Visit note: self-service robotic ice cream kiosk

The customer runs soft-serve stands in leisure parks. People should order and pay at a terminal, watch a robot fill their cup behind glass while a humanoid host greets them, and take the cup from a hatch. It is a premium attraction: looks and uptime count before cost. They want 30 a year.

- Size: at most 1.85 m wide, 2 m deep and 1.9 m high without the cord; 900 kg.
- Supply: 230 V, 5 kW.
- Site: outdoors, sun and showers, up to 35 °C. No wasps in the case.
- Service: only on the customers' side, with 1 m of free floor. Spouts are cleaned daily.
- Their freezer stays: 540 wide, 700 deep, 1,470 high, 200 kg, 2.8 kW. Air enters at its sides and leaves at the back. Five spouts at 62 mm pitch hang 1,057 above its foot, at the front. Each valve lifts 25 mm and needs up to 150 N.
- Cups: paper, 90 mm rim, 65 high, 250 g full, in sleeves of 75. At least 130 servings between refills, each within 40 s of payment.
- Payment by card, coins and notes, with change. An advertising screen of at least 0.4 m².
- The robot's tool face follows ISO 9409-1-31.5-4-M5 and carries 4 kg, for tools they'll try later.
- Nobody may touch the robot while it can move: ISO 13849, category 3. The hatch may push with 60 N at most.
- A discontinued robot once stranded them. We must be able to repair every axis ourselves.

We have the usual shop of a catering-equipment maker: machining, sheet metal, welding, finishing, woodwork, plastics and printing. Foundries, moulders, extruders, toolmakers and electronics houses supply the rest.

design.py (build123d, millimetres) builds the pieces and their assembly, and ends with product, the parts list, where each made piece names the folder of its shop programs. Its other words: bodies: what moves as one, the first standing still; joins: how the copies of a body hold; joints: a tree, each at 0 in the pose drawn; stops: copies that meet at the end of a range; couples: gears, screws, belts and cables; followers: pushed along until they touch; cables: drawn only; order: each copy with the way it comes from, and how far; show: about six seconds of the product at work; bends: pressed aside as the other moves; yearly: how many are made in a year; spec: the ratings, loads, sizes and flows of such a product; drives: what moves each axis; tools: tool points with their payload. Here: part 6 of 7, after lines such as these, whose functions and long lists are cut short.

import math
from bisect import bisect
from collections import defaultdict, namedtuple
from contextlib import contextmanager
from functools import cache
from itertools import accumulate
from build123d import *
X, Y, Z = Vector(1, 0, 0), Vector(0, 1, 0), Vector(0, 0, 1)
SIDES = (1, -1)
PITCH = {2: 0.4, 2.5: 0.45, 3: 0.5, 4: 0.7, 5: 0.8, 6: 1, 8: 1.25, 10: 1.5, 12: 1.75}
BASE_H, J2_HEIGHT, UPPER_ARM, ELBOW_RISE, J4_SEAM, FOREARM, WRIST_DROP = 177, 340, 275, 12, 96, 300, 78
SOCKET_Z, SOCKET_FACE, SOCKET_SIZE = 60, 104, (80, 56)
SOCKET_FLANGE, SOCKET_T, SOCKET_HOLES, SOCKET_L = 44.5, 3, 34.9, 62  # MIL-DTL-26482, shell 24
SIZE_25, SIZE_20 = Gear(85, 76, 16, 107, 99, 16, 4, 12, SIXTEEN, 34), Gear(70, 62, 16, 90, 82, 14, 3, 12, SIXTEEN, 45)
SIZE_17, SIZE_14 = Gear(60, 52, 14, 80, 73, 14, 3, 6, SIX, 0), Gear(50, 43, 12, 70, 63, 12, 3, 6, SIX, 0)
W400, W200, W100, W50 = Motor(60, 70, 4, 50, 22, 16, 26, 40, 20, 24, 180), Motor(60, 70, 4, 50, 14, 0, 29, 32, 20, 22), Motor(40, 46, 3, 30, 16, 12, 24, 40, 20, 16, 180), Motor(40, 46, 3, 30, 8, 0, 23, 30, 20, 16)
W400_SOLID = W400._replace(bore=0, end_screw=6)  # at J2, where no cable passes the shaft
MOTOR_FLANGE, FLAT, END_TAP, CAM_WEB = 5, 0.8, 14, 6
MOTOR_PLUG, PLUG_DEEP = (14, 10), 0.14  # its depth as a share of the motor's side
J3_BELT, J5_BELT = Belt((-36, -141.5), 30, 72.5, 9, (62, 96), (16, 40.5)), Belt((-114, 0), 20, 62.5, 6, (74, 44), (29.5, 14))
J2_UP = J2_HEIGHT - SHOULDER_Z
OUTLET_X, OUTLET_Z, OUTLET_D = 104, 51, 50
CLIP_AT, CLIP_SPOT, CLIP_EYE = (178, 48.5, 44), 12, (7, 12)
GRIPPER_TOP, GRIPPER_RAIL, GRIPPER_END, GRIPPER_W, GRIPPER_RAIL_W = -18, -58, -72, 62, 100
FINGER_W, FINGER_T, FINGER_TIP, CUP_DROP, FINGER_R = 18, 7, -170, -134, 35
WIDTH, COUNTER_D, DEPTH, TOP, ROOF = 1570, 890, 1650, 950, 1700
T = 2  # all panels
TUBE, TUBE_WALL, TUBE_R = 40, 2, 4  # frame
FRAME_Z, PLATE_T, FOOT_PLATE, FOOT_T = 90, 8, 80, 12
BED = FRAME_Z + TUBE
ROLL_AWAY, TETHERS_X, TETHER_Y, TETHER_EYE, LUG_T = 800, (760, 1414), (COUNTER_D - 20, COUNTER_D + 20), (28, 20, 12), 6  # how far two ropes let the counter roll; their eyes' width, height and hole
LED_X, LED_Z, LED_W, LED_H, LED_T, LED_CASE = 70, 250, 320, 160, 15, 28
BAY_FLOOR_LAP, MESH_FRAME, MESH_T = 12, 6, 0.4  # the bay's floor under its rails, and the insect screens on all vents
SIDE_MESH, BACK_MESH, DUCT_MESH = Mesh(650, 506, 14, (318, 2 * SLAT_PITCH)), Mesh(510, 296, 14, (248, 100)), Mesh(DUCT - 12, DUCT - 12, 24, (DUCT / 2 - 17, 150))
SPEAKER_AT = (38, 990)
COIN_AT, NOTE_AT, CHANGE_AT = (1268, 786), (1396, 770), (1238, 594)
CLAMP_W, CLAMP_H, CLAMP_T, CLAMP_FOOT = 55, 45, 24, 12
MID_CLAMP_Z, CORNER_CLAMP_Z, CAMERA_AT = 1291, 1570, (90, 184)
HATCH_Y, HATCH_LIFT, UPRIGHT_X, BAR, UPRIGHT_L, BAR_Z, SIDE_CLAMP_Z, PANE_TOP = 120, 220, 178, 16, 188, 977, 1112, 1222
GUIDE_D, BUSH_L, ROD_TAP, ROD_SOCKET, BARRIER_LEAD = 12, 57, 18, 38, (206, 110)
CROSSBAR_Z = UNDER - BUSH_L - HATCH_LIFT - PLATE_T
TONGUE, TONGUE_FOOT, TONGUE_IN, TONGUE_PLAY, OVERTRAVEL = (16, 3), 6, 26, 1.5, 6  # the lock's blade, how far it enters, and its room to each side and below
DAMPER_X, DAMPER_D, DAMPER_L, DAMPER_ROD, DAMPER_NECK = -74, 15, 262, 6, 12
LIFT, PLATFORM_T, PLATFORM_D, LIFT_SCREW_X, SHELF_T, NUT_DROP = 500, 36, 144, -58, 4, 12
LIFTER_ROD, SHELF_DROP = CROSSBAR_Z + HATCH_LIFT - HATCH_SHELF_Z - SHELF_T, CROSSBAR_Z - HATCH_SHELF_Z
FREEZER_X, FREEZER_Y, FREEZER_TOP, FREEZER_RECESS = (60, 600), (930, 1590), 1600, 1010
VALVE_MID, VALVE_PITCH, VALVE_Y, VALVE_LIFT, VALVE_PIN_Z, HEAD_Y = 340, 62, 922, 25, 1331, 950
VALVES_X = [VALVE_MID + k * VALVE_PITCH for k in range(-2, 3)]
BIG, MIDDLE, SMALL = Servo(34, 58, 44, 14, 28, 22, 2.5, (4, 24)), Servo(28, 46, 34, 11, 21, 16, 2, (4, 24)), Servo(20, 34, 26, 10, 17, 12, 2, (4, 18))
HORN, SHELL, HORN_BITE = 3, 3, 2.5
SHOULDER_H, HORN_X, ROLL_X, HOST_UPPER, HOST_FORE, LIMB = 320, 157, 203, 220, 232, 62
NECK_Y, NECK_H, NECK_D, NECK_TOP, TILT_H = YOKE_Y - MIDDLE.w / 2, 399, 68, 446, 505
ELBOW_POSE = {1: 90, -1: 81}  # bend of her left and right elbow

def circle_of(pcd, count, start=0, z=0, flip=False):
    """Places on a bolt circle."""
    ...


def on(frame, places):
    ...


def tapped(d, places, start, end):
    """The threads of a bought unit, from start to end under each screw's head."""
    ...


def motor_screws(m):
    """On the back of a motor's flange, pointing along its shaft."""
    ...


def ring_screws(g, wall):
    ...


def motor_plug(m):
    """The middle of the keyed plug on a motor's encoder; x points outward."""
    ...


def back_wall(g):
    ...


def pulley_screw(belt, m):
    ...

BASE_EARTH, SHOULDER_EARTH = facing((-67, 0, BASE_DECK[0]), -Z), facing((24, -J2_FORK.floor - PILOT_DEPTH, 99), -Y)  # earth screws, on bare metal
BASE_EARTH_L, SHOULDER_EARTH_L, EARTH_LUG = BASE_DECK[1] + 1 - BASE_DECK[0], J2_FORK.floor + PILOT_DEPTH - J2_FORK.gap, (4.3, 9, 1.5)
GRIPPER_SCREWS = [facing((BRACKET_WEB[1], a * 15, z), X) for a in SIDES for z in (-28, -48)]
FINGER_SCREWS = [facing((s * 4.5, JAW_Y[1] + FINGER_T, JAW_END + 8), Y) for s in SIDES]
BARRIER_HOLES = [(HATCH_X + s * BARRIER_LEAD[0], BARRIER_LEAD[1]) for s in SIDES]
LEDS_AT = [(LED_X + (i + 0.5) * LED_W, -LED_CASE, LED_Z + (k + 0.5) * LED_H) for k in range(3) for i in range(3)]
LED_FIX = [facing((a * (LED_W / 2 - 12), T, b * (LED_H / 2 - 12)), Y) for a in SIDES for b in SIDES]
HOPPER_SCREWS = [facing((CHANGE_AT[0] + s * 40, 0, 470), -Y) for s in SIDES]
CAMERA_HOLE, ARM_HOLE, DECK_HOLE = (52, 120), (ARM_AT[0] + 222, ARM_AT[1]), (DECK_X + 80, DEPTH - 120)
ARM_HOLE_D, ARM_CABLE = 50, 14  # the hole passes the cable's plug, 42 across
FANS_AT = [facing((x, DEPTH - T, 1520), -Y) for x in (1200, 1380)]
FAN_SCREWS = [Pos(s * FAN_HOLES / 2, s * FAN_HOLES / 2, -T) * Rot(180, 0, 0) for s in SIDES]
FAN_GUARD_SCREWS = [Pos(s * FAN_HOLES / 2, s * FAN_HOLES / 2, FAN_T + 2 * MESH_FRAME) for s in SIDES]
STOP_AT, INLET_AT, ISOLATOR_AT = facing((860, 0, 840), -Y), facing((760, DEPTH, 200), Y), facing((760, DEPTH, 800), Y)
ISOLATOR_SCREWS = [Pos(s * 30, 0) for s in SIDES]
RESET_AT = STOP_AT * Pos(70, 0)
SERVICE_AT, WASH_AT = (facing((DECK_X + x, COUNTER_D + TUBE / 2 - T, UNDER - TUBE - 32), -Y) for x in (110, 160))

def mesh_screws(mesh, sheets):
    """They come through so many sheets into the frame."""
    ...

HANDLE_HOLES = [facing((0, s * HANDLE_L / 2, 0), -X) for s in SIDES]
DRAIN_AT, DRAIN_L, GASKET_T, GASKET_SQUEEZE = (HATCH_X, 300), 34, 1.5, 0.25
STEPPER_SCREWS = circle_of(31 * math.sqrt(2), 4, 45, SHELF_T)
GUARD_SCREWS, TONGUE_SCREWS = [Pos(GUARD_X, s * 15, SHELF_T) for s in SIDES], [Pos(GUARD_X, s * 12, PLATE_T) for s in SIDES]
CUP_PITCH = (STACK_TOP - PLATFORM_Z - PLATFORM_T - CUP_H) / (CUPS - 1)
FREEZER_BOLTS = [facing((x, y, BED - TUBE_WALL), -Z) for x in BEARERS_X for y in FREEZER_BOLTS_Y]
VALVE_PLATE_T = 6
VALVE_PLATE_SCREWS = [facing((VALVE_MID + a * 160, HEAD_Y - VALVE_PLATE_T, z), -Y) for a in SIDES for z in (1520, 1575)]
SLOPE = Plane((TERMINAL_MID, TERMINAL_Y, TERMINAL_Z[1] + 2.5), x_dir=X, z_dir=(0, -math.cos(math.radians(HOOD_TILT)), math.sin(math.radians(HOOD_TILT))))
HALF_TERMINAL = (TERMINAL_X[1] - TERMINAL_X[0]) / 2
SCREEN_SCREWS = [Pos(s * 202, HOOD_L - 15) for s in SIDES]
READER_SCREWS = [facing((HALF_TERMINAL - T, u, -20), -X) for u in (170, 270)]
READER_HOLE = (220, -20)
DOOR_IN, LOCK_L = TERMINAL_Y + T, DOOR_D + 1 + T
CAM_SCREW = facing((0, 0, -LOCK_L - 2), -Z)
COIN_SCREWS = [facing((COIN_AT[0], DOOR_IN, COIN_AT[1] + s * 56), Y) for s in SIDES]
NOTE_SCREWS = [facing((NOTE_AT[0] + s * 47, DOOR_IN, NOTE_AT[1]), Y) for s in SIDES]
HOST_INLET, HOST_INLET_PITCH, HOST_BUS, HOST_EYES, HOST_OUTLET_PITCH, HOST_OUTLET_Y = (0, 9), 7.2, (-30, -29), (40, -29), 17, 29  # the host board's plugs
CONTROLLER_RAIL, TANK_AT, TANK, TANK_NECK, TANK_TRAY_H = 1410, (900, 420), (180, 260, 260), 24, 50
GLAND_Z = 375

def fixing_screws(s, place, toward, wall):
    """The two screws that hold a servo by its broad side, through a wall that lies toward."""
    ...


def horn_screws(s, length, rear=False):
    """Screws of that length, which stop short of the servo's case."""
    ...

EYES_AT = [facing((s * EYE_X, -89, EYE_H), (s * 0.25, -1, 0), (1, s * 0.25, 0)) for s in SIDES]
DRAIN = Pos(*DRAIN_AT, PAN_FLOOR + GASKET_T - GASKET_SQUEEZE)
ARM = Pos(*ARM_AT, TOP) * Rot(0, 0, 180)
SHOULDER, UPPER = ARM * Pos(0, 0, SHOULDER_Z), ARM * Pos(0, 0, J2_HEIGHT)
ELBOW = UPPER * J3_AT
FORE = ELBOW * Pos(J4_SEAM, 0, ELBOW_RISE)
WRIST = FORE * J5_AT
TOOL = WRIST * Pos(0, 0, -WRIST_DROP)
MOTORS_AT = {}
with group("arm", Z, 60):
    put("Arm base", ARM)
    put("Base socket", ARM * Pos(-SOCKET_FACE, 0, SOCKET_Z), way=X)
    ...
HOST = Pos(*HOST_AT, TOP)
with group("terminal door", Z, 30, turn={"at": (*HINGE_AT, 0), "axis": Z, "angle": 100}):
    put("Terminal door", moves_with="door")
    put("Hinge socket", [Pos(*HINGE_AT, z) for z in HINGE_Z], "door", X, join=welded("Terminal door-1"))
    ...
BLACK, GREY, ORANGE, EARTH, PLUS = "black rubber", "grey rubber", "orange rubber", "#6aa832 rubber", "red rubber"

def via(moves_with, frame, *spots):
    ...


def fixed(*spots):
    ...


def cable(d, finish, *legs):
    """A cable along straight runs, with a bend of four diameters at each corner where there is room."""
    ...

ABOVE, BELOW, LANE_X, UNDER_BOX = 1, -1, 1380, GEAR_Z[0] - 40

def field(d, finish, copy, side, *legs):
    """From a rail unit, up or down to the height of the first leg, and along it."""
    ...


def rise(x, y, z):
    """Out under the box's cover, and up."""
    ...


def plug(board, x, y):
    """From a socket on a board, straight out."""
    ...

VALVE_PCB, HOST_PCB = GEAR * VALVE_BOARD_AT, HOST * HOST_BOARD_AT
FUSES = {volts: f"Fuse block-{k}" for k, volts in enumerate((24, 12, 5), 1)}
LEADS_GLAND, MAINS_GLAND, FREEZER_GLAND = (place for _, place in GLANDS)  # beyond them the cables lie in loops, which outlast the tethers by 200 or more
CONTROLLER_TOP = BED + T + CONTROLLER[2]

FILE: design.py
for side, (x, y) in zip(SIDES, BARRIER_HOLES):  # up through the crossbar and the surround, with a loop for the stroke
    field(2.5, BLACK, "Stepper driver-1", BELOW, rise(1100, 260 + 4 * side, 480), fixed((x + 60, 260 + 4 * side, 480), (x, 180, 380), (x, y, 380)),
          via("hatch", Pos(x, y), (0, 0, CROSSBAR_Z - 30), (0, 0, BAR_Z + 2), (side * (UPRIGHT_X + BAR / 2 + T - BARRIER_LEAD[0]), -4, BAR_Z + 2)))
cable(16, "white rubber", via("frame", DRAIN, (0, 0, -18)), fixed((*DRAIN_AT, 800), (*TANK_AT, 600), (*TANK_AT, BED + 240)))  # drain hose
LED_HOLE = Vector(LED_X + 2.5 * LED_W, 0, LED_Z + 1.5 * LED_H)
for k, (x, y, z) in enumerate(LEDS_AT):
    hole = LED_HOLE + Vector(8 * (k % 3 - 1), 0, 8 * (k // 3 - 1))
    behind = rise(1100, 230, hole.Z) + fixed(hole + Y * 230)
    across_case = fixed(hole - Y * 13, (x, -13, z)) * ((hole - Vector(x, 0, z)).length > 30)
    field(4, BLACK, FUSES[5], BELOW, behind, across_case or fixed(hole + Y * 60), fixed((x, y - 10, z)))
for row, (x, y, z) in enumerate(LEDS_AT[2::3]):
    hole = LED_HOLE + Vector(17, 0, 6 * (row - 1))
    field(1, GREY, "LED receiver-1", BELOW, rise(1100, 215, hole.Z), fixed(hole + Y * 215, hole - Y * 6, (x + 8, -12, z + 8), (x + 8, y - 10, z + 8)))

# ---- Terminal ----
field(5, BLACK, FUSES[12], BELOW, rise(1150, 115, 850), fixed((1260, -12, 850)), via("frame", SLOPE.location, (0, 24, -18)))
field(4, BLACK, FUSES[12], BELOW, rise(1140, 115, 860), fixed((1140, 60, 860), (1452, 60, 860), (1452, -12, 860), (1462, -12, 975)), via("frame", SLOPE.location, (202, *READER_HOLE), (HALF_TERMINAL, *READER_HOLE)))
field(3, BLACK, "Amplifier-1", BELOW, rise(1085, 115, 840), fixed((1085, -12, 840), (1068, -12, 900), (1052, -12, SPEAKER_AT[1]), (1052, SPEAKER_AT[0] - 14, SPEAKER_AT[1])))
field(4, BLACK, FUSES[12], BELOW, rise(1452, 70, 640), via("door", Pos(), (1452, -20, 815), (COIN_AT[0] + 20.5, -20, 815)))  # both cross to the door by its hinges
field(4, BLACK, FUSES[12], BELOW, rise(1452, 62, 640), via("door", Pos(), (1452, -30, 808), (NOTE_AT[0] + 20, -30, 808), (NOTE_AT[0] + 20, -30, NOTE_AT[1] + 18.5)))
field(4, BLACK, FUSES[24], BELOW, rise(CHANGE_AT[0], 240, 450), fixed((CHANGE_AT[0], 170, 450)))
field(5, GREY, "Computer-1", BELOW, rise(1160, 115, 845), fixed((1320, -12, 845)), via("frame", SLOPE.location, (60, 24, -18)))
field(5, "white rubber", "Network switch-1", BELOW, rise(1100, 200, 870),
      fixed((720, 200, 870), (300, 200, 870), (CAMERA_HOLE[0], 200, 870), (*CAMERA_HOLE, 870), (*CAMERA_HOLE, 1000), (32, 112, 1200), (32, 112, ROOF - 15), (CAMERA_AT[0] - 35, CAMERA_AT[1] - 43, ROOF - 15)))


# ---- Freezer bay ----
def through_deck(k, top):
    """From the counter's gland, up through the deck's hole."""
    x, y, _ = (Pos(*DECK_HOLE) * Rot(0, 0, 36 * k) * Pos(9, 0)).position
    a, b, c = (LEADS_GLAND * Rot(0, 0, 36 * k) * Pos(7.5, 0, -70)).position
    return fixed((a, b, c), (a, y, c), (x, y, c), (x, y, top))


for k, x in enumerate(VALVES_X):
    over = FREEZER_TOP + 15 + 5 * k
    cable(4, BLACK, plug(VALVE_PCB, 19 * k - 28, 28), through_deck(k, over), fixed((x, 1400, over), (x, VALVE_Y - 16, over), (x, VALVE_Y - 16, 1501)))
for k, place in enumerate(FANS_AT, 5):
    field(3, BLACK, FUSES[24], BELOW, through_deck(k, 1400), via("frame", place, (0, -120, 12), (0, -60, 12)))
field(5, ORANGE, "Safety relay-1", BELOW, rise(1120, 130, 840), via("frame", STOP_AT, (0, 0, -130), (0, 0, -45)))  # stop and reset stay in the counter
cable(4, ORANGE, via("frame", STOP_AT, (5, 0, -45), (5, 0, -75)), via("frame", RESET_AT, (0, 0, -75), (0, 0, -45)))
field(4, ORANGE, "Safety relay-1", BELOW, through_deck(8, TOP)[:2], fixed(*((x, y, GLAND_Z) for x, y in ((740, DECK_HOLE[1]), (740, 1050), (660, 1050), (660, 1500), (FREEZER_X[1], 1500)))))  # draw enable
field(4, ORANGE, "Safety relay-3", BELOW, through_deck(9, SERVICE_AT.position.Z)[:2], via("frame", SERVICE_AT, (0, -480, -600), (0, 0, -600), (0, 0, -45)))
cable(4, ORANGE, via("frame", SERVICE_AT, (5, 0, -45), (5, 0, -75)), via("frame", WASH_AT, (0, 0, -75), (0, 0, -45)))
for x in TETHERS_X:  # polyester rope of 7 kN, spliced into the eyes; it is taut when the counter stands ROLL_AWAY off
    far = COUNTER_D + ROLL_AWAY / 2 - 50
    cable(6, "white rubber", fixed(*((x - dx, y, BED + TETHER_EYE[1]) for dx, y in ((0, TETHER_Y[0]), (90, TETHER_Y[0]), (90, far), (30, far), (30, TETHER_Y[1]), (0, TETHER_Y[1])))))

# ---- Arm ----
cable(ARM_CABLE, BLACK, fixed((1100, ARM_HOLE[1], CONTROLLER_TOP), (1100, ARM_HOLE[1], 520), (*ARM_HOLE, 520), (*ARM_HOLE, TOP + SOCKET_Z)), via("frame", ARM, (-SOCKET_FACE - SOCKET_L, 0, SOCKET_Z)))
FAR = -74  # the harness runs under the covers of the far side


def at_motor(moves_with, axis, m, *spots):
    """Through these spots, seen from the middle of the plug on the motor of that axis, to that plug."""
    return via(moves_with, MOTORS_AT[axis] * motor_plug(m), *spots)


cable(4, ORANGE, via("frame", ARM, (-SOCKET_FACE, 0, SOCKET_Z), (-70, 0, SOCKET_Z)), at_motor("frame", "J1", W400, (24, 0, 0), (PLUG_DEEP * W400.side / 2, 0, 0)))
BASE_LUG, SHOULDER_LUG = (place * Pos(0, 0, EARTH_LUG[2]) for place in (ARM * BASE_EARTH, SHOULDER * SHOULDER_EARTH))
cable(2.5, EARTH, via("frame", ARM, (-SOCKET_FACE, 4, SOCKET_Z + 10), (-71, 4, SOCKET_Z + 10)), via("frame", BASE_LUG, (-4, -2, 0)))
cable(1.5, EARTH, via("frame", BASE_LUG, (4, 2, 0), (4, 2, 40)), at_motor("frame", "J1", W400, (24, 3, 0), (PLUG_DEEP * W400.side / 2, 3, 0)))
cable(2.5, EARTH, via("frame", BASE_LUG, (4, -2, 0), (4, -2, 112)), via("frame", ARM, (0, 0, 26), (0, 0, 60)), via("J1", SHOULDER, (0, 0, 16), (0, 0, 50), (20, -66, 50)), via("J1", SHOULDER_LUG, (0, -20, 7), (0, -4.5, 0)))


def to_shoulder(k):
    """From the socket, up the hollow shaft of J1, and through the shoulder's window."""
    a, b = 4.5 * math.cos(k * math.tau / 6), 4.5 * math.sin(k * math.tau / 6)
    return (via("frame", ARM, (-SOCKET_FACE, b, SOCKET_Z + a), (-70, b, SOCKET_Z + a), (-40, b, 26), (a, b, 26), (a, b, 60))
            + via("J1", SHOULDER, (a, b, 16), (a, b, 45), (5 * (k - 2.5), FAR, 45), (5 * (k - 2.5), FAR, J2_UP - 50)))


def to_upper_arm(k):
    """Round the J2 motor and up inside the arm."""
    x, z = 27 * math.sin(math.radians(11 * (k - 3))), 27 * math.cos(math.radians(11 * (k - 3)))
    return to_shoulder(k) + via("J2", UPPER, (x, FAR, z), (x, -24, z), (x, -24, 58), (x - 36, -32, 92), (x - 36, -32, 133))


def to_elbow(k):
    return to_upper_arm(k) + via("J2", UPPER, (5 * k - 51, FAR, 133), (5 * k - 48, FAR, 200))


def to_forearm(k):
    """Through the far trunnion of J3 and the hollow shaft of J4."""
    a, b = 2.6 * math.cos(k * math.tau / 3), 2.6 * math.sin(k * math.tau / 3)
    return to_elbow(k) + via("J3", ELBOW, (a - 8, FAR, b), (a - 22, a, ELBOW_RISE + b), (10, a, ELBOW_RISE + b)) + via("J4", FORE, (12, a, b), (32, a, b))


def motor_lead(*legs):
    """The bundle to a motor's plug; its earth core is laced in from the shoulder's screw on."""
    stops = [stop for leg in legs for stop in leg]
    cable(4, ORANGE, stops)
    cable(1.5, EARTH, via("J1", SHOULDER_LUG, (-4.5, 0, 0), (-10, 0, 10)), stops[len(to_shoulder(0)) - 1:])


OVER_FAR = FAR - 5  # the J2 motor's lead lies over the others and across the axis, so that it reaches its plug at every angle
motor_lead(to_shoulder(0), via("J1", SHOULDER, (-12.5, OVER_FAR, J2_UP - 36)), via("J2", UPPER, (10, OVER_FAR, -8), (-25.5, OVER_FAR, 0)), at_motor("J2", "J2", W400, (1, 0, -MOTOR_PLUG[1] / 2)))
motor_lead(to_upper_arm(1)[:-1], at_motor("J2", "J3", W200, (0.5, 0, -20), (0.5, 0, -MOTOR_PLUG[1] / 2)))
motor_lead(to_elbow(2), via("J3", ELBOW, (-8, FAR, ELBOW_RISE)), at_motor("J3", "J4", W100, (0.5, 0, -17), (0.5, 0, -MOTOR_PLUG[1] / 2)))
motor_lead(to_forearm(3), via("J4", FORE, (55, -32, -10)), at_motor("J4", "J5", W50, (0.5, 0, -20), (0.5, 0, -MOTOR_PLUG[1] / 2)))
motor_lead(to_forearm(4), via("J4", FORE, (55, -30, 8), (90, -30, 8), (90, -63, 8), (170, -63, 8)), via("J5", WRIST, (0, -63, 10)), at_motor("J5", "J6", W50, (PLUG_DEEP * W50.side / 2, 0, 0)))
cable(4, GREY, to_forearm(5), via("J4", FORE, (58, 0, 28), (OUTLET_X, 0, 28), (OUTLET_X, 0, OUTLET_Z)))
EYE_AT = Vector(CLIP_AT) + (CLIP_EYE[0], 0, CLIP_EYE[1])

cable(5, GREY, via("J4", FORE, (OUTLET_X, 0, OUTLET_Z + 26), (OUTLET_X, 0, 104), (EYE_AT.X, EYE_AT.Y - 30, EYE_AT.Z), (EYE_AT.X, EYE_AT.Y + 26, EYE_AT.Z), (258, 84, 34), (262, 88, 0), (229, 88, -26)), via("J6", TOOL, (-18, 82, 35), (-12, 66, -36), (0, GRIPPER_W / 2, -36)))

# ---- Host ----
UNDER_HOST = UNDER_BOX - TOP
WRIST_SLACK = [(20, -18, -80), (-22, 20, -116), (16, -20, -154), (-4, 4, -184)]  # the wrist's lead lies in waves in the forearm, which pay out as the elbow straightens
for finish, unit, x, pole in ((PLUS, "Drive contactor-2", -6, 0), (BLACK, FUSES[12], 0, -HOST_INLET_PITCH)):
    field(5, finish, unit, BELOW, via("frame", HOST, (x, -33, UNDER_HOST), (x, -33, 270)), plug(HOST_PCB, HOST_INLET[0], HOST_INLET[1] + pole)[::-1])
field(4, GREY, "Computer-1", BELOW, via("frame", HOST, (-4, -26, UNDER_HOST), (-4, -26, 230)), plug(HOST_PCB, *HOST_BUS)[::-1])
field(3, GREY, "Computer-1", BELOW, via("frame", HOST, (4, -25, UNDER_HOST), (4, -25, 150), (8, -48, 250), (0, -48, 384), (0, -66, 384)))
for side, hand in ((1, "left"), (-1, "right")):
    pitch, roll, elbow = (f"{hand} {name}" for name in ("shoulder pitch", "shoulder roll", "elbow"))
    shoulder_at = HOST * Pos(side * ROLL_X, 0, SHOULDER_H)
    elbow_at = shoulder_at * Pos(0, 0, -HOST_UPPER)
    socket = lambda k: plug(HOST_PCB, side * k * HOST_OUTLET_PITCH, HOST_OUTLET_Y)
    to_block = lambda k, y: socket(k) + via("frame", HOST, (side * k * HOST_OUTLET_PITCH, -34, 354), (side * 104, -34, 354), (side * 122, y, 354)) + via(pitch, shoulder_at, (side * -54, y, 24))
    cable(3.5, BLACK, socket(1), via("frame", HOST, (side * 125, -34, 300), (side * 125, -BIG.w / 2, 300)))
    cable(3.5, BLACK, to_block(2, 2), via(pitch, shoulder_at, (side * -12, 2, 24), (side * -12, 2, BIG.end)))
    cable(3.5, BLACK, to_block(3, -2), via(pitch, shoulder_at, (side * -24, -2, 24), (side * -24, -2, -50)),
          via(roll, shoulder_at, (0, 0, -50), (0, 0, -70), (0, 18, -105), (0, -18, -140), (0, 0, -160), (0, 0, BIG.l - BIG.end - HOST_UPPER)))
    cable(3, BLACK, via(roll, elbow_at, (0, -BIG.w / 2, -8)), via(elbow, elbow_at * Rot(-ELBOW_POSE[side], 0, 0), (0, 10, -46), *WRIST_SLACK, (0, 6, HORN + SMALL.t - HOST_FORE)))
cable(3.5, BLACK, plug(HOST_PCB, 0, HOST_OUTLET_Y), via("frame", HOST, (18, -34, 378), (18, NECK_Y - MIDDLE.w / 2, 378)))
cable(3, BLACK, via("frame", HOST, (-MIDDLE.end, NECK_Y, 372), (-21, NECK_Y, 372)), via("neck pan", HOST, (-20, NECK_Y + 2, 412), (-6, NECK_Y + 2, 436), (0, NECK_Y, TILT_H + MIDDLE.end - MIDDLE.l)))
for side, eye in zip(SIDES, on(HOST, EYES_AT)):
    cable(2, BLACK, plug(HOST_PCB, HOST_EYES[0] + side, HOST_EYES[1]), via("frame", HOST, (-26 + side, -30, 350), (-22 + side, NECK_Y - 3, 385)), via("neck pan", HOST, (-19 + side, NECK_Y - 2, 412), (side, NECK_Y - 4, 432), (side, NECK_Y - 4, 458), (side, -30, 458)),
          via("neck tilt", HOST, (side * 6, -45, 520)), via("neck tilt", eye, (0, 0, -26), (0, 0, -4)))

# ======================================================================================================
# One order, at the drives' own speeds: the host waves; the top cup is taken, turned upright while the next is raised, filled in a spiral and set on the tray; arm and host come to rest, and the hatch opens
# ======================================================================================================
AXES = ("J1", "J2", "J3", "J4", "J5", "J6")
OVER_STACK, AT_STACK, OVER_TRAY, ON_TRAY, HOME = (9, 69, 11, 0, -170, 0), (9, 88, -4.5, 0, -173.5, 0), (55, 69.5, 32, 0, -191.5, 180), (55, 88.5, 16.5, 0, -191.5, 180), (0,) * 6
CUP_UPRIGHT, OPEN, SHUT = (-6.5, 56, 36.5, 53.5, -181, 181.5), 17, 9
# The fingers hold the cup 31 above its base. Its rim begins 8 under the nozzle, and its base ends 15 over the freezer's tray.
SPIRAL = [(-26.5, 56, 31.5, 33.5, -178, 178.5), (-29, 57.5, 32, 31, -180, 180), (-26.5, 60, 27, 33.5, -177.5, 178.5), (-24, 61.5, 29.5, 36, -181, 180.5)]


def move(seconds, pose=(), **others):
    return {"move": {**dict(zip(AXES, pose)), **{name.replace("_", " "): value for name, value in others.items()}}, "seconds": seconds}


SHOW = [move(1.5, OVER_STACK, finger_1=OPEN, left_shoulder_pitch=65, left_shoulder_roll=10, neck_tilt=8), move(0.8, AT_STACK, left_wrist=60, left_shoulder_roll=22), move(0.4, finger_1=SHUT),
        move(1.1, OVER_STACK, left_wrist=-30, left_shoulder_roll=4, neck_pan=-35), move(1, CUP_UPRIGHT, cup_lift_1=CUP_PITCH), move(0.4, SPIRAL[0]), move(0.7, SPIRAL[1], valve_3=VALVE_LIFT / 2),
        move(0.7, SPIRAL[2], valve_3=VALVE_LIFT), move(1.3, SPIRAL[3], valve_3=0), move(1, OVER_TRAY), move(0.4, ON_TRAY), move(0.4, finger_1=OPEN), move(0.4, OVER_TRAY, left_elbow=15, right_elbow=20),
        move(1.2, HOME, neck_pan=0, right_shoulder_pitch=25, left_wrist=60, left_shoulder_roll=22, right_wrist=30), move(1, left_wrist=-30, left_shoulder_roll=4, right_shoulder_roll=5, neck_tilt=-6),
        move(1.5, left_shoulder_pitch=0, left_shoulder_roll=0, left_elbow=0, right_shoulder_pitch=0, right_shoulder_roll=0, right_elbow=0), move(2.2, hatch_lift=HATCH_LIFT)]

WHITE, RED = "white paint", "#b5303a paint"
MILD, STAINLESS, CASTING, BAR_ALUMINIUM, SHEET_ALUMINIUM, ACETAL = "mild steel S235", "stainless steel 304", "aluminium A356", "aluminium 6061-T6", "aluminium 5052-H32", "acetal (POM)"
PRINTED = "ASA"
CASTOR_THREAD = [{"male": True, "d": 12, "pitch": PITCH[12], "from": (0, 0, FRAME_Z - FOOT_T), "to": (0, 0, FRAME_Z - FOOT_T + 15)}]


def made(folder, material, finish):
    return {"folder": folder, "material": material, "finish": finish}


def bought(name, finish=None, material=None, grams=None, threads=None, **more):
    return {"bought": name, **{k: v for k, v in dict(finish=finish, material=material, grams=grams, threads=threads).items() if v}, **more}


def panel_thread(d, to, male=True):
    return [{"male": male, "d": d, "pitch": 1.5 if d > 12 else 1, "from": (0, 0, 0), "to": (0, 0, to)}]


def case_threads(g, m):
    return tapped(m.screw, on(Pos(0, 0, -g.flange_l), motor_screws(m)), MOTOR_FLANGE, MOTOR_FLANGE + back_wall(g) - 0.5)


def output_threads(g):
    return tapped(g.screw, ring_screws(g, 0), 0, g.ring_l - 2)


def servo_threads(s):
    return tapped(s.screw, fixing_screws(s, Pos(), X, 0) + fixing_screws(s, Pos(), -X, 0), 0, 6)


def horn_threads(s):
    return tapped(s.screw, horn_screws(s, HORN_BITE) + horn_screws(s, HORN_BITE, True), 0, HORN - 0.05)


PIECES = {
    "Counter post": made("counter_post", MILD, WHITE),
    "Drilled post": made("drilled_post", MILD, WHITE),
    "Long rail": made("long_rail", MILD, WHITE),
    "Dock rail": made("dock_rail", MILD, WHITE),
    "Dock pin": made("dock_pin", MILD, WHITE),
    "Dock bush": made("dock_bush", MILD, WHITE),
    "Cross rail": made("cross_rail", MILD, WHITE),
    "Left clamp rail": made("left_clamp_rail", MILD, WHITE),
    "Right clamp rail": made("right_clamp_rail", MILD, WHITE),
    "Pedestal": made("pedestal", MILD, WHITE),
    "Roof post": made("roof_post", MILD, WHITE),
    "Roof bearer": made("roof_bearer", MILD, WHITE),
    "Bay post": made("bay_post", MILD, WHITE),
    "Rear post": made("rear_post", MILD, WHITE),
    "Bay rail": made("bay_rail", MILD, WHITE),
    "Freezer bearer": made("freezer_bearer", MILD, WHITE),
    "Deck post": made("deck_post", MILD, WHITE),
    "Hatch post": made("hatch_post", MILD, WHITE),
    "Gland plate": made("gland_plate", MILD, WHITE),
    "Switch tab": made("switch_tab", MILD, WHITE),
    "Service tab": made("service_tab", MILD, WHITE),
    "Tether eye": made("tether_eye", MILD, WHITE),
    "Deck rail": made("deck_rail", MILD, WHITE),
    "Foot plate": made("foot_plate", MILD, WHITE),
    "Pedestal foot": made("pedestal_foot", MILD, WHITE),
    "Arm plate": made("arm_plate", MILD, WHITE),
    "Host plate": made("host_plate", MILD, WHITE),
    "Floor": made("floor", MILD, WHITE),
    "Bay floor": made("bay_floor", MILD, WHITE),
    "Tank tray": made("tank_tray", MILD, WHITE),
    "Hatch shelf": made("hatch_shelf", MILD, WHITE),
    "Worktop": made("worktop", MILD, WHITE),
    "Left wall": made("left_wall", MILD, WHITE),
    "Right wall": made("right_wall", MILD, WHITE),
    "Front wall": made("front_wall", MILD, WHITE),
    "LED case": made("led_case", MILD, WHITE),
    "Bay wall": made("bay_wall", MILD, WHITE),
    "Bay roof": made("bay_roof", MILD, WHITE),
    "Flashing": made("flashing", MILD, WHITE),
    "Deck": made("deck", MILD, WHITE),
    "Terminal body": made("terminal_body", MILD, WHITE),
    "Hinge side": made("hinge_side", MILD, WHITE),
    "Lock strip": made("lock_strip", MILD, WHITE),
    "Terminal door": made("terminal_door", MILD, WHITE),
    "Hood": made("hood", MILD, WHITE),
    "Hood back": made("hood_back", MILD, WHITE),
    "Hood lug": made("hood_lug", MILD, WHITE),
    "Body lug": made("body_lug", MILD, WHITE),
    "Blanking disc": made("blanking_disc", MILD, WHITE),
    "Back panel": made("back_panel", MILD, "dark grey paint"),
    "Back wall": made("back_wall", STAINLESS, "stainless steel"),
    "Surround": made("surround", STAINLESS, "stainless steel"),
    "Hatch sill": made("hatch_sill", STAINLESS, "stainless steel"),
    "Tray": made("tray", STAINLESS, "stainless steel"),
    "Change cup": made("change_cup", STAINLESS, "stainless steel"),
    "Upright": made("upright", STAINLESS, "stainless steel"),
    "Hatch bar": made("hatch_bar", STAINLESS, "stainless steel"),
    "Hatch rod": made("hatch_rod", STAINLESS, "stainless steel"),
    "Lift rod": made("lift_rod", STAINLESS, "stainless steel"),
    "Lifter rod": made("lifter_rod", STAINLESS, "stainless steel"),
    "Lift plate": made("lift_plate", STAINLESS, "stainless steel"),
    "Valve plate": made("valve_plate", STAINLESS, "stainless steel"),
    "Drip pan": made("drip_pan", "ABS", "white plastic"),
    "Crossbar": made("crossbar", SHEET_ALUMINIUM, "aluminium"),
    "Lifter": made("lifter", SHEET_ALUMINIUM, "aluminium"),
    "Gear plate": made("gear_plate", SHEET_ALUMINIUM, "aluminium"),
    "Gear end": made("gear_end", SHEET_ALUMINIUM, "aluminium"),
    "Gear cover": made("gear_cover", SHEET_ALUMINIUM, "aluminium"),
    "Duct": made("duct", SHEET_ALUMINIUM, "aluminium"),
    "Side slat": made("side_slat", "aluminium 6063-T6", "aluminium"),
    "Bay slat": made("bay_slat", "aluminium 6063-T6", "aluminium"),
    "Top slat": made("top_slat", "aluminium 6063-T6", "aluminium"),
    "Terminal slat": made("terminal_slat", "aluminium 6063-T6", "aluminium"),
    "Bottom slat": made("bottom_slat", "aluminium 6063-T6", "aluminium"),
    "Slat corner": made("slat_corner", BAR_ALUMINIUM, "aluminium"),
    "Cup collar": made("cup_collar", ACETAL, "white plastic"),
    "Cup lip": made("cup_lip", "silicone", "white rubber"),
    "Collar plug": made("collar_plug", ACETAL, "white plastic"),
    "Puck": made("puck", ACETAL, "white plastic"),
    "Platform": made("platform", ACETAL, "white plastic"),
    "Arm base": made("arm_base", CASTING, "#26282b paint"),
    "Shoulder": made("shoulder", CASTING, WHITE),
    "Upper arm": made("upper_arm", CASTING, WHITE),
    "Elbow": made("elbow", CASTING, WHITE),
    "Forearm": made("forearm", CASTING, WHITE),
    "Wrist": made("wrist", CASTING, WHITE),
    "Shoulder cover": made("shoulder_cover", PRINTED, WHITE),
    "Belt cover": made("belt_cover", PRINTED, WHITE),
    "Harness cover": made("harness_cover", PRINTED, WHITE),
    "Forearm cover": made("forearm_cover", PRINTED, WHITE),
    "Saddle lid": made("saddle_lid", SHEET_ALUMINIUM, WHITE),
    "Throat lid": made("throat_lid", SHEET_ALUMINIUM, WHITE),
    "Host foot": made("host_foot", SHEET_ALUMINIUM, WHITE),
    "J3 motor plate": made("j3_motor_plate", STAINLESS, "stainless steel"),
    "J5 motor plate": made("j5_motor_plate", STAINLESS, "stainless steel"),
    "J2 trunnion": made("j2_trunnion", BAR_ALUMINIUM, "aluminium"),
    "J3 trunnion": made("j3_trunnion", BAR_ALUMINIUM, "aluminium"),
    "J5 trunnion": made("j5_trunnion", BAR_ALUMINIUM, "aluminium"),
    "Tool flange": made("tool_flange", "stainless steel 303", "stainless steel"),
    "Gripper bracket": made("gripper_bracket", BAR_ALUMINIUM, "aluminium"),
    "Finger": made("finger", ACETAL, "dark grey plastic"),
    "Spine": made("spine", "aluminium 6063-T6", WHITE),
    "Yoke": made("yoke", SHEET_ALUMINIUM, "aluminium"),
    "Waist": made("waist", PRINTED, WHITE),
    "Neck": made("neck", PRINTED, WHITE),
    "Neck bracket": made("neck_bracket", PRINTED, WHITE),
    "Shoulder block": made("shoulder_block", PRINTED, WHITE),
    "Left upper arm": made("left_upper_arm", PRINTED, WHITE),
    "Right upper arm": made("right_upper_arm", PRINTED, WHITE),
    "Host forearm": made("host_forearm", PRINTED, WHITE),
    "Cuff": made("cuff", PRINTED, WHITE),
    "Chest": made("chest", PRINTED, WHITE),
    "Left flank": made("left_flank", PRINTED, WHITE),
    "Right flank": made("right_flank", PRINTED, WHITE),
    "Left back": made("left_back", PRINTED, WHITE),
    "Right back": made("right_back", PRINTED, WHITE),
    "Neck ring": made("neck_ring", PRINTED, WHITE),
    "Head": made("head", PRINTED, WHITE),
    "Left hair": made("left_hair", PRINTED, RED),
    "Right hair": made("right_hair", PRINTED, RED),
    "Left waist panel": made("left_waist_panel", PRINTED, RED),
    "Right waist panel": made("right_waist_panel", PRINTED, RED),
    "Spacer": bought("spacer sleeve 4 x 10 x 17", "white plastic", "ABS", 1),
    "Left hand": made("left_hand", PRINTED, "dark grey paint"),
    "Right hand": made("right_hand", PRINTED, "dark grey paint"),
    "Valve board": made("valve_board", "FR4", "green plastic"),
    "Host board": made("host_board", "FR4", "green plastic"),
    "Stator 400 W": bought("built-in AC servo motor kit 400 W 230 V 1.27 N m with 24 V brake, battery-less 17-bit multi-turn absolute encoder and keyed plug, hollow shaft with cable sleeve", "black paint", "steel", 720),
    "Rotor 400 W": bought("built-in AC servo motor kit 400 W 230 V 1.27 N m with 24 V brake, battery-less 17-bit multi-turn absolute encoder and keyed plug, hollow shaft with cable sleeve", "steel", "steel", 260),
    "Brake 400 W": bought("built-in AC servo motor kit 400 W 230 V 1.27 N m with 24 V brake, battery-less 17-bit multi-turn absolute encoder and keyed plug, hollow shaft with cable sleeve", "blackened steel", "steel", 280),
    "Encoder 400 W": bought("built-in AC servo motor kit 400 W 230 V 1.27 N m with 24 V brake, battery-less 17-bit multi-turn absolute encoder and keyed plug, hollow shaft with cable sleeve", "black plastic", "PBT-GF30", 40),
    "Stator 400 W solid": bought("built-in AC servo motor kit 400 W 230 V 1.27 N m with 24 V brake, battery-less 17-bit multi-turn absolute encoder and keyed plug, solid shaft tapped M6", "black paint", "steel", 720),
    "Rotor 400 W solid": bought("built-in AC servo motor kit 400 W 230 V 1.27 N m with 24 V brake, battery-less 17-bit multi-turn absolute encoder and keyed plug, solid shaft tapped M6", "steel", "steel", 420, tapped(W400_SOLID.end_screw, [Pos(0, 0, W400_SOLID.reach)], 0, END_TAP)),
    "Brake 400 W solid": bought("built-in AC servo motor kit 400 W 230 V 1.27 N m with 24 V brake, battery-less 17-bit multi-turn absolute encoder and keyed plug, solid shaft tapped M6", "blackened steel", "steel", 280),
    "Encoder 400 W solid": bought("built-in AC servo motor kit 400 W 230 V 1.27 N m with 24 V brake, battery-less 17-bit multi-turn absolute encoder and keyed plug, solid shaft tapped M6", "black plastic", "PBT-GF30", 40),
    "Stator 200 W": bought("built-in AC servo motor kit 200 W 230 V 0.64 N m with 24 V brake, battery-less 17-bit multi-turn absolute encoder and keyed plug", "black paint", "steel", 540),
    "Rotor 200 W": bought("built-in AC servo motor kit 200 W 230 V 0.64 N m with 24 V brake, battery-less 17-bit multi-turn absolute encoder and keyed plug", "steel", "steel", 200),
    "Brake 200 W": bought("built-in AC servo motor kit 200 W 230 V 0.64 N m with 24 V brake, battery-less 17-bit multi-turn absolute encoder and keyed plug", "blackened steel", "steel", 270),
    "Encoder 200 W": bought("built-in AC servo motor kit 200 W 230 V 0.64 N m with 24 V brake, battery-less 17-bit multi-turn absolute encoder and keyed plug", "black plastic", "PBT-GF30", 40),
    "Stator 100 W": bought("built-in AC servo motor kit 100 W 230 V 0.32 N m with 24 V brake, battery-less 17-bit multi-turn absolute encoder and keyed plug, hollow shaft with cable sleeve", "black paint", "steel", 290),
    "Rotor 100 W": bought("built-in AC servo motor kit 100 W 230 V 0.32 N m with 24 V brake, battery-less 17-bit multi-turn absolute encoder and keyed plug, hollow shaft with cable sleeve", "steel", "steel", 100),
    "Brake 100 W": bought("built-in AC servo motor kit 100 W 230 V 0.32 N m with 24 V brake, battery-less 17-bit multi-turn absolute encoder and keyed plug, hollow shaft with cable sleeve", "blackened steel", "steel", 130),
    "Encoder 100 W": bought("built-in AC servo motor kit 100 W 230 V 0.32 N m with 24 V brake, battery-less 17-bit multi-turn absolute encoder and keyed plug, hollow shaft with cable sleeve", "black plastic", "PBT-GF30", 14),
    "Stator 50 W": bought("built-in AC servo motor kit 50 W 230 V 0.16 N m with 24 V brake, battery-less 17-bit multi-turn absolute encoder and keyed plug", "black paint", "steel", 220),
    "Rotor 50 W": bought("built-in AC servo motor kit 50 W 230 V 0.16 N m with 24 V brake, battery-less 17-bit multi-turn absolute encoder and keyed plug", "steel", "steel", 70),
    "Brake 50 W": bought("built-in AC servo motor kit 50 W 230 V 0.16 N m with 24 V brake, battery-less 17-bit multi-turn absolute encoder and keyed plug", "blackened steel", "steel", 130),
    "Encoder 50 W": bought("built-in AC servo motor kit 50 W 230 V 0.16 N m with 24 V brake, battery-less 17-bit multi-turn absolute encoder and keyed plug", "black plastic", "PBT-GF30", 14),
    "J1 reducer": bought("strain wave reducer size 25, 100:1, with crossed roller bearing, lip seals and dowel pins", "steel", "steel", 720, case_threads(SIZE_25, W400)),
    "J1 flexspline": bought("strain wave reducer size 25, 100:1, with crossed roller bearing, lip seals and dowel pins", "steel", "steel", 580, output_threads(SIZE_25)),
    "J1 wave generator": bought("strain wave reducer size 25, 100:1, with crossed roller bearing, lip seals and dowel pins", "steel", "steel", 260),
    "J2 reducer": bought("strain wave reducer size 25, 120:1, with crossed roller bearing, lip seals and dowel pins", "steel", "steel", 720),
    "J2 flexspline": bought("strain wave reducer size 25, 120:1, with crossed roller bearing, lip seals and dowel pins", "steel", "steel", 580, output_threads(SIZE_25)),
    "J2 wave generator": bought("strain wave reducer size 25, 120:1, with crossed roller bearing, lip seals and dowel pins", "steel", "steel", 260),
    "J3 reducer": bought("strain wave reducer size 20, 100:1, with crossed roller bearing, lip seals and dowel pins", "steel", "steel", 450),
    "J3 flexspline": bought("strain wave reducer size 20, 100:1, with crossed roller bearing, lip seals and dowel pins", "steel", "steel", 400, output_threads(SIZE_20)),
    "J3 wave generator": bought("strain wave reducer size 20, 100:1, with crossed roller bearing, lip seals and dowel pins", "steel", "steel", 220),
    "J4 reducer": bought("strain wave reducer size 17, 80:1, with crossed roller bearing, lip seals and dowel pins", "steel", "steel", 330, case_threads(SIZE_17, W100)),
    "J4 flexspline": bought("strain wave reducer size 17, 80:1, with crossed roller bearing, lip seals and dowel pins", "steel", "steel", 260, output_threads(SIZE_17)),
    "J4 wave generator": bought("strain wave reducer size 17, 80:1, with crossed roller bearing, lip seals and dowel pins", "steel", "steel", 110),
    "J5 reducer": bought("strain wave reducer size 14, 80:1, with crossed roller bearing, lip seals and dowel pins", "steel", "steel", 220),
    "J5 flexspline": bought("strain wave reducer size 14, 80:1, with crossed roller bearing, lip seals and dowel pins", "steel", "steel", 160, output_threads(SIZE_14)),
    "J5 wave generator": bought("strain wave reducer size 14, 80:1, with crossed roller bearing, lip seals and dowel pins", "steel", "steel", 90),
    "J6 reducer": bought("strain wave reducer size 14, 50:1, with crossed roller bearing, lip seals and dowel pins", "steel", "steel", 220, case_threads(SIZE_14, W50)),
    "J6 flexspline": bought("strain wave reducer size 14, 50:1, with crossed roller bearing, lip seals and dowel pins", "steel", "steel", 160, output_threads(SIZE_14)),
    "J6 wave generator": bought("strain wave reducer size 14, 50:1, with crossed roller bearing, lip seals and dowel pins", "steel", "steel", 80),
    "J2 bearing inner ring": bought("ball bearing 6814-2RS 70 x 90 x 10", "steel", "steel", 65),
    "J2 bearing outer ring": bought("ball bearing 6814-2RS 70 x 90 x 10", "steel", "steel", 65),
    "J3 bearing inner ring": bought("ball bearing 6811-2RS 55 x 72 x 9", "steel", "steel", 40),
    "J3 bearing outer ring": bought("ball bearing 6811-2RS 55 x 72 x 9", "steel", "steel", 40),
    "J5 bearing inner ring": bought("ball bearing 6808-2RS 40 x 52 x 7", "steel", "steel", 16),
    "J5 bearing outer ring": bought("ball bearing 6808-2RS 40 x 52 x 7", "steel", "steel", 16),
    "J2 wave spring": bought("wave washer for bearing 6814, 90 outside, FREE 3, fitted 1.5", "steel", "spring steel", 8),
    "J3 wave spring": bought("wave washer for bearing 6811, 72 outside, FREE 3, fitted 1.5", "steel", "spring steel", 5),
    "J5 wave spring": bought("wave washer for bearing 6808, 52 outside, FREE 3, fitted 1.5", "steel", "spring steel", 3),
    "Pulley 30T": bought("timing pulley HTD 3M 30 teeth", "aluminium", "aluminium", 16, tapped(3, [pulley_screw(J3_BELT, W200)], -4, 3)),
    "J3 belt": bought("timing belt HTD 381-3M-9", "black rubber", "rubber", 8),
    "Pulley 20T": bought("timing pulley HTD 3M 20 teeth", "aluminium", "aluminium", 6, tapped(3, [pulley_screw(J5_BELT, W50)], -4, 3)),
    "J5 belt": bought("timing belt HTD 288-3M-6", "black rubber", "rubber", 8),
    "Base socket": bought("round bayonet connector MIL-DTL-26482 shell 24, 61 poles 7.5 A, with keyed plug", "black paint", "aluminium", 260),
    "Tool socket": bought("flange socket M12 5 poles with keyed plug", "grey paint", "aluminium", 25),
    "Cable clip": bought("screw-on cable clip 5 mm", "white plastic", "PA6", 1),
    "Gripper": bought("parallel gripper with servo motor 24 V 1 A and lead screw, 45 mm stroke", "#6f757c paint", "aluminium", 330, tapped(4, GRIPPER_SCREWS, 8, 18)),
    "Gripper jaw": bought("parallel gripper with servo motor 24 V 1 A and lead screw, 45 mm stroke", "steel", "steel", 35, tapped(3, FINGER_SCREWS, FINGER_T, FINGER_T + 9)),
    "Gripper spindle": bought("parallel gripper with servo motor 24 V 1 A and lead screw, 45 mm stroke", "steel", "steel", 9),
    "Dowel 5x12": bought("ISO2338 5x12"),
    "Dowel 6x24": bought("ISO2338 6x24"),
    "Limb servo": bought("bus servo 12 V 10.6 N m 272:1 with encoder", "black plastic", "PA6-GF30", 150, servo_threads(BIG)),
    "Limb servo horn": bought("bus servo 12 V 10.6 N m 272:1 with encoder", "aluminium", "aluminium", 16, horn_threads(BIG)),
    "Neck servo": bought("bus servo 12 V 4.1 N m 353:1 with encoder", "black plastic", "PA6-GF30", 74, servo_threads(MIDDLE)),
    "Neck servo horn": bought("bus servo 12 V 4.1 N m 353:1 with encoder", "aluminium", "aluminium", 8, horn_threads(MIDDLE)),
    "Wrist servo": bought("bus servo 12 V 1 N m 288:1 with encoder", "black plastic", "PA6-GF30", 20, servo_threads(SMALL)),
    "Wrist servo horn": bought("bus servo 12 V 1 N m 288:1 with encoder", "aluminium", "aluminium", 3, horn_threads(SMALL)),
    "Shoulder bearing inner ring": bought("ball bearing 6815-2RS 75 x 95 x 10", "steel", "steel", 70),
    "Shoulder bearing outer ring": bought("ball bearing 6815-2RS 75 x 95 x 10", "steel", "steel", 75),
    "Eye": bought("eye display 5 V 0.3 W, blue", "#27305c plastic", "PC", 5),
    "Lens": bought("USB camera 5 V 1 W", "black plastic", "ABS", 12),
    "Levelling castor": bought("levelling castor 60 mm 250 kg, M12 stem", "light grey paint", "aluminium", 600, CASTOR_THREAD),
    "Swivel castor": bought("swivel castor 50 mm 150 kg with polyamide wheel, M12 stem", "zinc steel", "steel", 420, CASTOR_THREAD),
    "Braked castor": bought("swivel castor 50 mm 150 kg with polyamide wheel and total brake, M12 stem", "zinc steel", "steel", 480, CASTOR_THREAD),
    "Handle": bought("bar handle 160 mm, M5", "chrome", "zinc", 220, tapped(5, HANDLE_HOLES, 0, 14)),
    "Latch": bought("toggle latch with keeper", "stainless steel", "stainless steel", 140),
    "LED module": bought("outdoor LED module P4 320 x 160, 5 V 20 W", "#3a2a20 plastic", "PC", 450, tapped(3, LED_FIX, T, T + 8)),
    "Lit LED module": bought("outdoor LED module P4 320 x 160, 5 V 20 W", "#f0939a plastic", "PC", 450, tapped(3, LED_FIX, T, T + 8)),
    "Left front pane": bought("toughened glass 8 mm, 269 x 745", "clear", "glass", 4000),
    "Right front pane": bought("toughened glass 8 mm, 975 x 745", "clear", "glass", 14500),
    "Middle pane": bought("toughened glass 8 mm, 296 x 504", "clear", "glass", 3000),
    "Side pane": bought("toughened glass 8 mm, 777 x 747", "clear", "glass", 11600),
    "Roof pane": bought("toughened glass 8 mm, 1546 x 788", "clear", "glass", 24350),
    "Hatch pane": bought("toughened glass 8 mm, 312 x 225", "clear", "glass", 1420),
    "Foot clamp": bought("glass clamp 8 mm with rubber pads, flat foot M6", "stainless steel", "stainless steel", 220, tapped(6, [Rot(180, 0, 0)], 0, CLAMP_FOOT - 0.5)),
    "Straight clamp": bought("glass-to-glass clamp 8 mm 180 degrees with rubber pads", "stainless steel", "stainless steel", 380),
    "Corner clamp": bought("glass-to-glass clamp 8 mm 90 degrees with rubber pads", "stainless steel", "stainless steel", 380),
    "Roof seal": bought("self-adhesive EPDM sponge D profile 14 x 12, hollow, 0.1 N/mm at 30%", "black rubber", "foam", 70),
    "Side seal": bought("self-adhesive EPDM sponge D profile 14 x 20, hollow, 0.1 N/mm at 30%", "black rubber", "foam", 50),
    "Sill seal": bought("self-adhesive EPDM sponge strip 8 x 3", "black rubber", "foam", 5),
    "Roof bed": bought("self-adhesive solid silicone glazing strip 20 x 3", "white rubber", "silicone", 100),
    "Buffer": bought("self-adhesive rubber buffer 20 x 5", "black rubber", "rubber EPDM", 2),
    "Camera": bought("dome camera, PoE 48 V 4 W", "white plastic", "ABS", 300),
    "Camera dome": bought("dome camera, PoE 48 V 4 W", "black plastic", "PC", 50),
    "Drain": bought("drain fitting M20 with push-in socket for 16 mm hose", "stainless steel", "stainless steel", 40, panel_thread(20, -14)),
    "Drain gasket": bought("flat gasket 20 x 28 x 1.5", "black rubber", "rubber EPDM", 1),
    "Guide bush": bought("flanged linear slide bush 12 mm with polymer liner", "aluminium", "aluminium", 45, tapped(4, circle_of(32, 2, 45), 0, 6)),
    "Stud M4x10": bought("STUD M4x10"),
    "Nut M4": bought("ISO4032 M4"),
    "Washer M3": bought("ISO7089 M3"),
    "Large washer M3": bought("large washer ISO 7093 M3", "stainless steel", "stainless steel", 0.4),
    "Large washer M6": bought("large washer ISO 7093 M6", "stainless steel", "stainless steel", 3),
    "Hatch motor": bought("closed-loop stepper motor NEMA 17 24 V 1.5 A with 0.3 N m spring brake and Tr8x8 lead screw", "black paint", "steel", 520, tapped(3, STEPPER_SCREWS, SHELF_T, SHELF_T + 5)),
    "Hatch screw": bought("closed-loop stepper motor NEMA 17 24 V 1.5 A with 0.3 N m spring brake and Tr8x8 lead screw", "stainless steel", "stainless steel", 140),
    "Hatch nut": bought("closed-loop stepper motor NEMA 17 24 V 1.5 A with 0.3 N m spring brake and Tr8x8 lead screw", "brass", "brass", 14),
    "Lift motor": bought("stepper motor NEMA 17 24 V 1.5 A with Tr8x2 lead screw", "black paint", "steel", 250, tapped(3, STEPPER_SCREWS, SHELF_T, SHELF_T + 5)),
    "Lift screw": bought("stepper motor NEMA 17 24 V 1.5 A with Tr8x2 lead screw", "stainless steel", "stainless steel", 230),
    "Lift nut": bought("stepper motor NEMA 17 24 V 1.5 A with Tr8x2 lead screw", "brass", "brass", 14),
    "Light emitter": bought("through-beam light barrier 24 V 0.3 W, emitter", "stainless steel", "stainless steel", 25),
    "Light receiver": bought("through-beam light barrier 24 V 0.3 W, receiver", "stainless steel", "stainless steel", 25),
    "Guard lock": bought("safety switch with guard locking 24 V 6 W, spring-locked, power to unlock, 1000 N, two channels, with manual release", "#d8b31a plastic", "PBT-GF30", 380, tapped(4, GUARD_SCREWS, SHELF_T, SHELF_T + 10)),
    "Lock tongue": bought("tongue for a guard lock, with 3 mm of play when locked", "stainless steel", "stainless steel", 80, tapped(4, TONGUE_SCREWS, PLATE_T, PLATE_T + TONGUE_FOOT)),
    "Damper": bought("oil damper 15 mm, 230 mm stroke, free out, 50 N at 150 mm/s in, M12 neck", "black paint", "steel", 160, panel_thread(12, DAMPER_NECK)),
    "Damper rod": bought("oil damper 15 mm, 230 mm stroke, free out, 50 N at 150 mm/s in, M12 neck", "chrome", "steel", 70, tapped(4, [Pos(0, 0, SHELF_DROP)], 0, 11)),
    "Seam switch": bought("fail-safe inductive switch M12, 24 V 0.5 W, two channels, range 4 mm", "stainless steel", "stainless steel", 32, panel_thread(12, -42)),
    "Isolator": bought("lockable panel isolator 230 V 32 A with earth terminal", "red plastic", "PA6", 220, tapped(4, ISOLATOR_SCREWS, T, T + 10)),
    "Cup stack": bought("sleeve of 75 paper cups 90 x 65", "#e9c9a8 plastic", "card", 450, prop=True),
    "Freezer": bought("soft-serve freezer 230 V 2800 W, three flavours and two blends, pumped from its chilled cabinet, rear exhaust, draw-enable input, with thermostats and fuse", "stainless steel", "stainless steel", 192000, tapped(8, FREEZER_BOLTS, TUBE_WALL, TUBE_WALL + 18) + tapped(5, VALVE_PLATE_SCREWS, VALVE_PLATE_T, VALVE_PLATE_T + 12)),
    "Dispensing block": bought("soft-serve freezer 230 V 2800 W, three flavours and two blends, pumped from its chilled cabinet, rear exhaust, draw-enable input, with thermostats and fuse", "black plastic", "acetal (POM)", 4000),
    "Freezer tray": bought("soft-serve freezer 230 V 2800 W, three flavours and two blends, pumped from its chilled cabinet, rear exhaust, draw-enable input, with thermostats and fuse", "black plastic", "ABS", 450),
    "Draw valve": bought("soft-serve freezer 230 V 2800 W, three flavours and two blends, pumped from its chilled cabinet, rear exhaust, draw-enable input, with thermostats and fuse", "stainless steel", "stainless steel", 120),
    "Valve actuator": bought("tubular linear actuator 24 V 1 A, 200 N, 25 mm, with end switches", "aluminium", "aluminium", 380),
    "Actuator rod": bought("tubular linear actuator 24 V 1 A, 200 N, 25 mm, with end switches", "stainless steel", "stainless steel", 90),
    "Quick-release pin": bought("clevis pin 5 mm with spring clip", "stainless steel", "stainless steel", 6),
    "Hinge pin": bought("weld-on hinge 12 x 60", "white paint", "steel", 35),
    "Hinge socket": bought("weld-on hinge 12 x 60", "white paint", "steel", 28),
    "Lock": bought("cam lock 19 x 16 mm double-D with detent", "chrome", "zinc", 28, panel_thread(19, -LOCK_L + 1)),
    "Lock plug": bought("cam lock 19 x 16 mm double-D with detent", "chrome", "zinc", 18, tapped(4, [CAM_SCREW], 0.2, 10)),
    "Lock cam": bought("straight cam 34 mm for cam locks", "zinc steel", "steel", 8),
    "Sensor": bought("capacitive proximity sensor M12, 24 V 0.3 W, NPN open collector", "chrome", "brass", 28, panel_thread(12, -42)),
    "Panel nut M12": bought("thin nut M12 x 1", "zinc steel", "brass", 4, panel_thread(12, 4, male=False)),
    "Panel nut M19": bought("thin nut M19 x 1.5", "zinc steel", "steel", 6, panel_thread(19, 4, male=False)),
    "Panel nut M20": bought("thin nut M20 x 1.5", "zinc steel", "brass", 7, panel_thread(20, 4, male=False)),
    "Panel nut M22": bought("thin nut M22 x 1.5", "zinc steel", "brass", 8, panel_thread(22, 4, male=False)),
    "Panel nut M32": bought("thin nut M32 x 1.5", "zinc steel", "brass", 14, panel_thread(32, 4, male=False)),
    "Coin acceptor": bought("coin acceptor 12 V 4 W", "black plastic", "ABS", 450, tapped(4, COIN_SCREWS, T, T + 7)),
    "Note validator": bought("note validator 12 V 12 W for a cassette", "black plastic", "ABS", 700, tapped(4, NOTE_SCREWS, T, T + 7)),
    "Note cassette": bought("locked cassette with stacker for 400 notes", "black plastic", "ABS", 550),
    "Coin hopper": bought("coin hopper 24 V 12 W with funnel and locked cash box", "dark grey plastic", "ABS", 3200, tapped(4, HOPPER_SCREWS, T, T + 10)),
    "Screen": bought("open-frame touchscreen 17 inch 12 V 20 W", "#8d6f76 plastic", "steel", 3600, tapped(4, SCREEN_SCREWS, T, T + 8)),
    "Card reader": bought("card terminal 12 V 6 W", "black plastic", "ABS", 480, tapped(4, READER_SCREWS, T, T + 9)),
    "Speaker": bought("loudspeaker 58 mm 8 ohm 3 W", "black plastic", "steel", 60),
    "DIN rail": bought("top-hat rail 35 x 7.5 EN 60715", "zinc steel", "steel", 250),
    "Mains terminal": bought("terminal block 230 V 32 A, three poles", "light grey plastic", "PC V0", 110),
    "Fuse block": bought("fused terminal block 40 A, two poles, twelve ways with blade fuses", "light grey plastic", "PC V0", 140),
    "Leakage breaker": bought("residual current breaker 230 V 32 A 30 mA", "light grey plastic", "PC V0", 220),
    "Breaker": bought("circuit breaker 230 V C16", "light grey plastic", "PC V0", 120),
    "Contactor": bought("contactor 230 V 18 A with mirror contact, coil 24 V", "light grey plastic", "PC V0", 350),
    "Drive contactor": bought("contactor 40 A at 24 V DC, three poles with mirror contact, coil 24 V", "light grey plastic", "PC V0", 380),
    "Supply 24 V": bought("power supply 230 V to 24 V 10 A with fuse", "light grey plastic", "PC V0", 1000),
    "Supply 12 V": bought("power supply 230 V to 12 V 40 A with fuse", "light grey plastic", "PC V0", 1500),
    "Supply 5 V": bought("power supply 230 V to 5 V 40 A with fuse", "light grey plastic", "PC V0", 1500),
    "Earth terminal": bought("earth terminal block 6 mm2", "light grey plastic", "PC V0", 80),
    "Safety relay": bought("two-channel safety relay 24 V 2 W with delayed contacts and monitored reset", "light grey plastic", "PC V0", 200),
    "Valve buffer": bought("capacitor buffer 24 V 10 A, 500 J, with switch-off timer and supply-good contact", "light grey plastic", "PC V0", 550),
    "Hold limiter": bought("electronic current limiter 12 V 1.2 A with blocking diode and back-up fuse", "light grey plastic", "PC V0", 80),
    "Stepper driver": bought("stepper driver 24 V 2 A with brake output, encoder and limit inputs", "light grey plastic", "PC V0", 200),
    "Network switch": bought("network switch 24 V 8 W with PoE", "light grey plastic", "PC V0", 250),
    "Computer": bought("rail PC 24 V 25 W with modem", "light grey plastic", "PC V0", 1100),
    "LED receiver": bought("LED wall receiver 5 V 3 W", "light grey plastic", "PC V0", 150),
    "Amplifier": bought("audio amplifier 12 V 5 W", "light grey plastic", "PC V0", 120),
    "End stop": bought("snap-on end stop for top-hat rail", "light grey plastic", "PA6", 10),
    "Standoff": bought("STANDOFF M3x8"),
    "Long standoff": bought("STANDOFF M3x12"),
    "Nut M6": bought("ISO4032 M6"),
    "Nut M5": bought("ISO4032 M5"),
    "Arm controller": bought("six-axis servo controller 230 V 1500 W with brake outputs and two-channel safe torque off", "dark grey paint", "steel", 16000),
    "Earth stud": bought("weld stud M6 with nuts, toothed lock washer and earth lug", "zinc steel", "steel", 9),
    "Earth lug": bought("ring lug M4 for 2.5 mm2 with toothed lock washer", "zinc steel", "copper", 0.7),
    "Grommet 10": bought("cable grommet 10 mm", "black rubber", "rubber EPDM", 1),
    "Grommet 30": bought("cable grommet 30 mm", "black rubber", "rubber EPDM", 1),
    "Split grommet": bought("split cable grommet for a 50 mm hole and a 14 mm cable", "black rubber", "rubber EPDM", 12),
    "Harness clamp": bought("adhesive cable tie saddle with tie", "white plastic", "PA6", 4),
    "Waste tank": bought("canister 10 litres, cap with hose inlet and float switch 24 V", "white plastic", "HDPE", 550),
    "Fan": bought("fan 120 x 38 mm 24 V 18 W", "black plastic", "PBT-GF30", 330, tapped(4, FAN_SCREWS, T + MESH_FRAME, T + MESH_FRAME + 10) + tapped(4, FAN_GUARD_SCREWS, MESH_FRAME, MESH_FRAME + 10)),
    "Fan guard": bought("finger guard for a 120 mm fan with stainless insect mesh 1 mm", "black paint", "stainless steel", 60),

    "Side screen": bought("insect screen 650 x 506, stainless mesh 1 mm in an aluminium frame", "black paint", "aluminium", 750, tapped(4, mesh_screws(SIDE_MESH, 0), 0, MESH_FRAME)),
    "Back screen": bought("insect screen 510 x 296, stainless mesh 1 mm in an aluminium frame", "black paint", "aluminium", 420, tapped(4, mesh_screws(BACK_MESH, 0), 0, MESH_FRAME)),
    "Duct screen": bought("insect screen 428 x 428, stainless mesh 1 mm in an aluminium frame", "black paint", "aluminium", 700, tapped(4, mesh_screws(DUCT_MESH, 0), 0, MESH_FRAME)),
    "Stop button": bought("emergency stop button 22 mm, two channels with two contacts each, 24 V", "red plastic", "PA6", 50, panel_thread(22, -14)),
    "Reset button": bought("key-operated reset button 22 mm, 24 V", "#2a56a8 plastic", "PA6", 40, panel_thread(22, -14)),
    "Service key": bought("key switch 22 mm, two channels, 24 V", "black plastic", "PA6", 50, panel_thread(22, -14)),
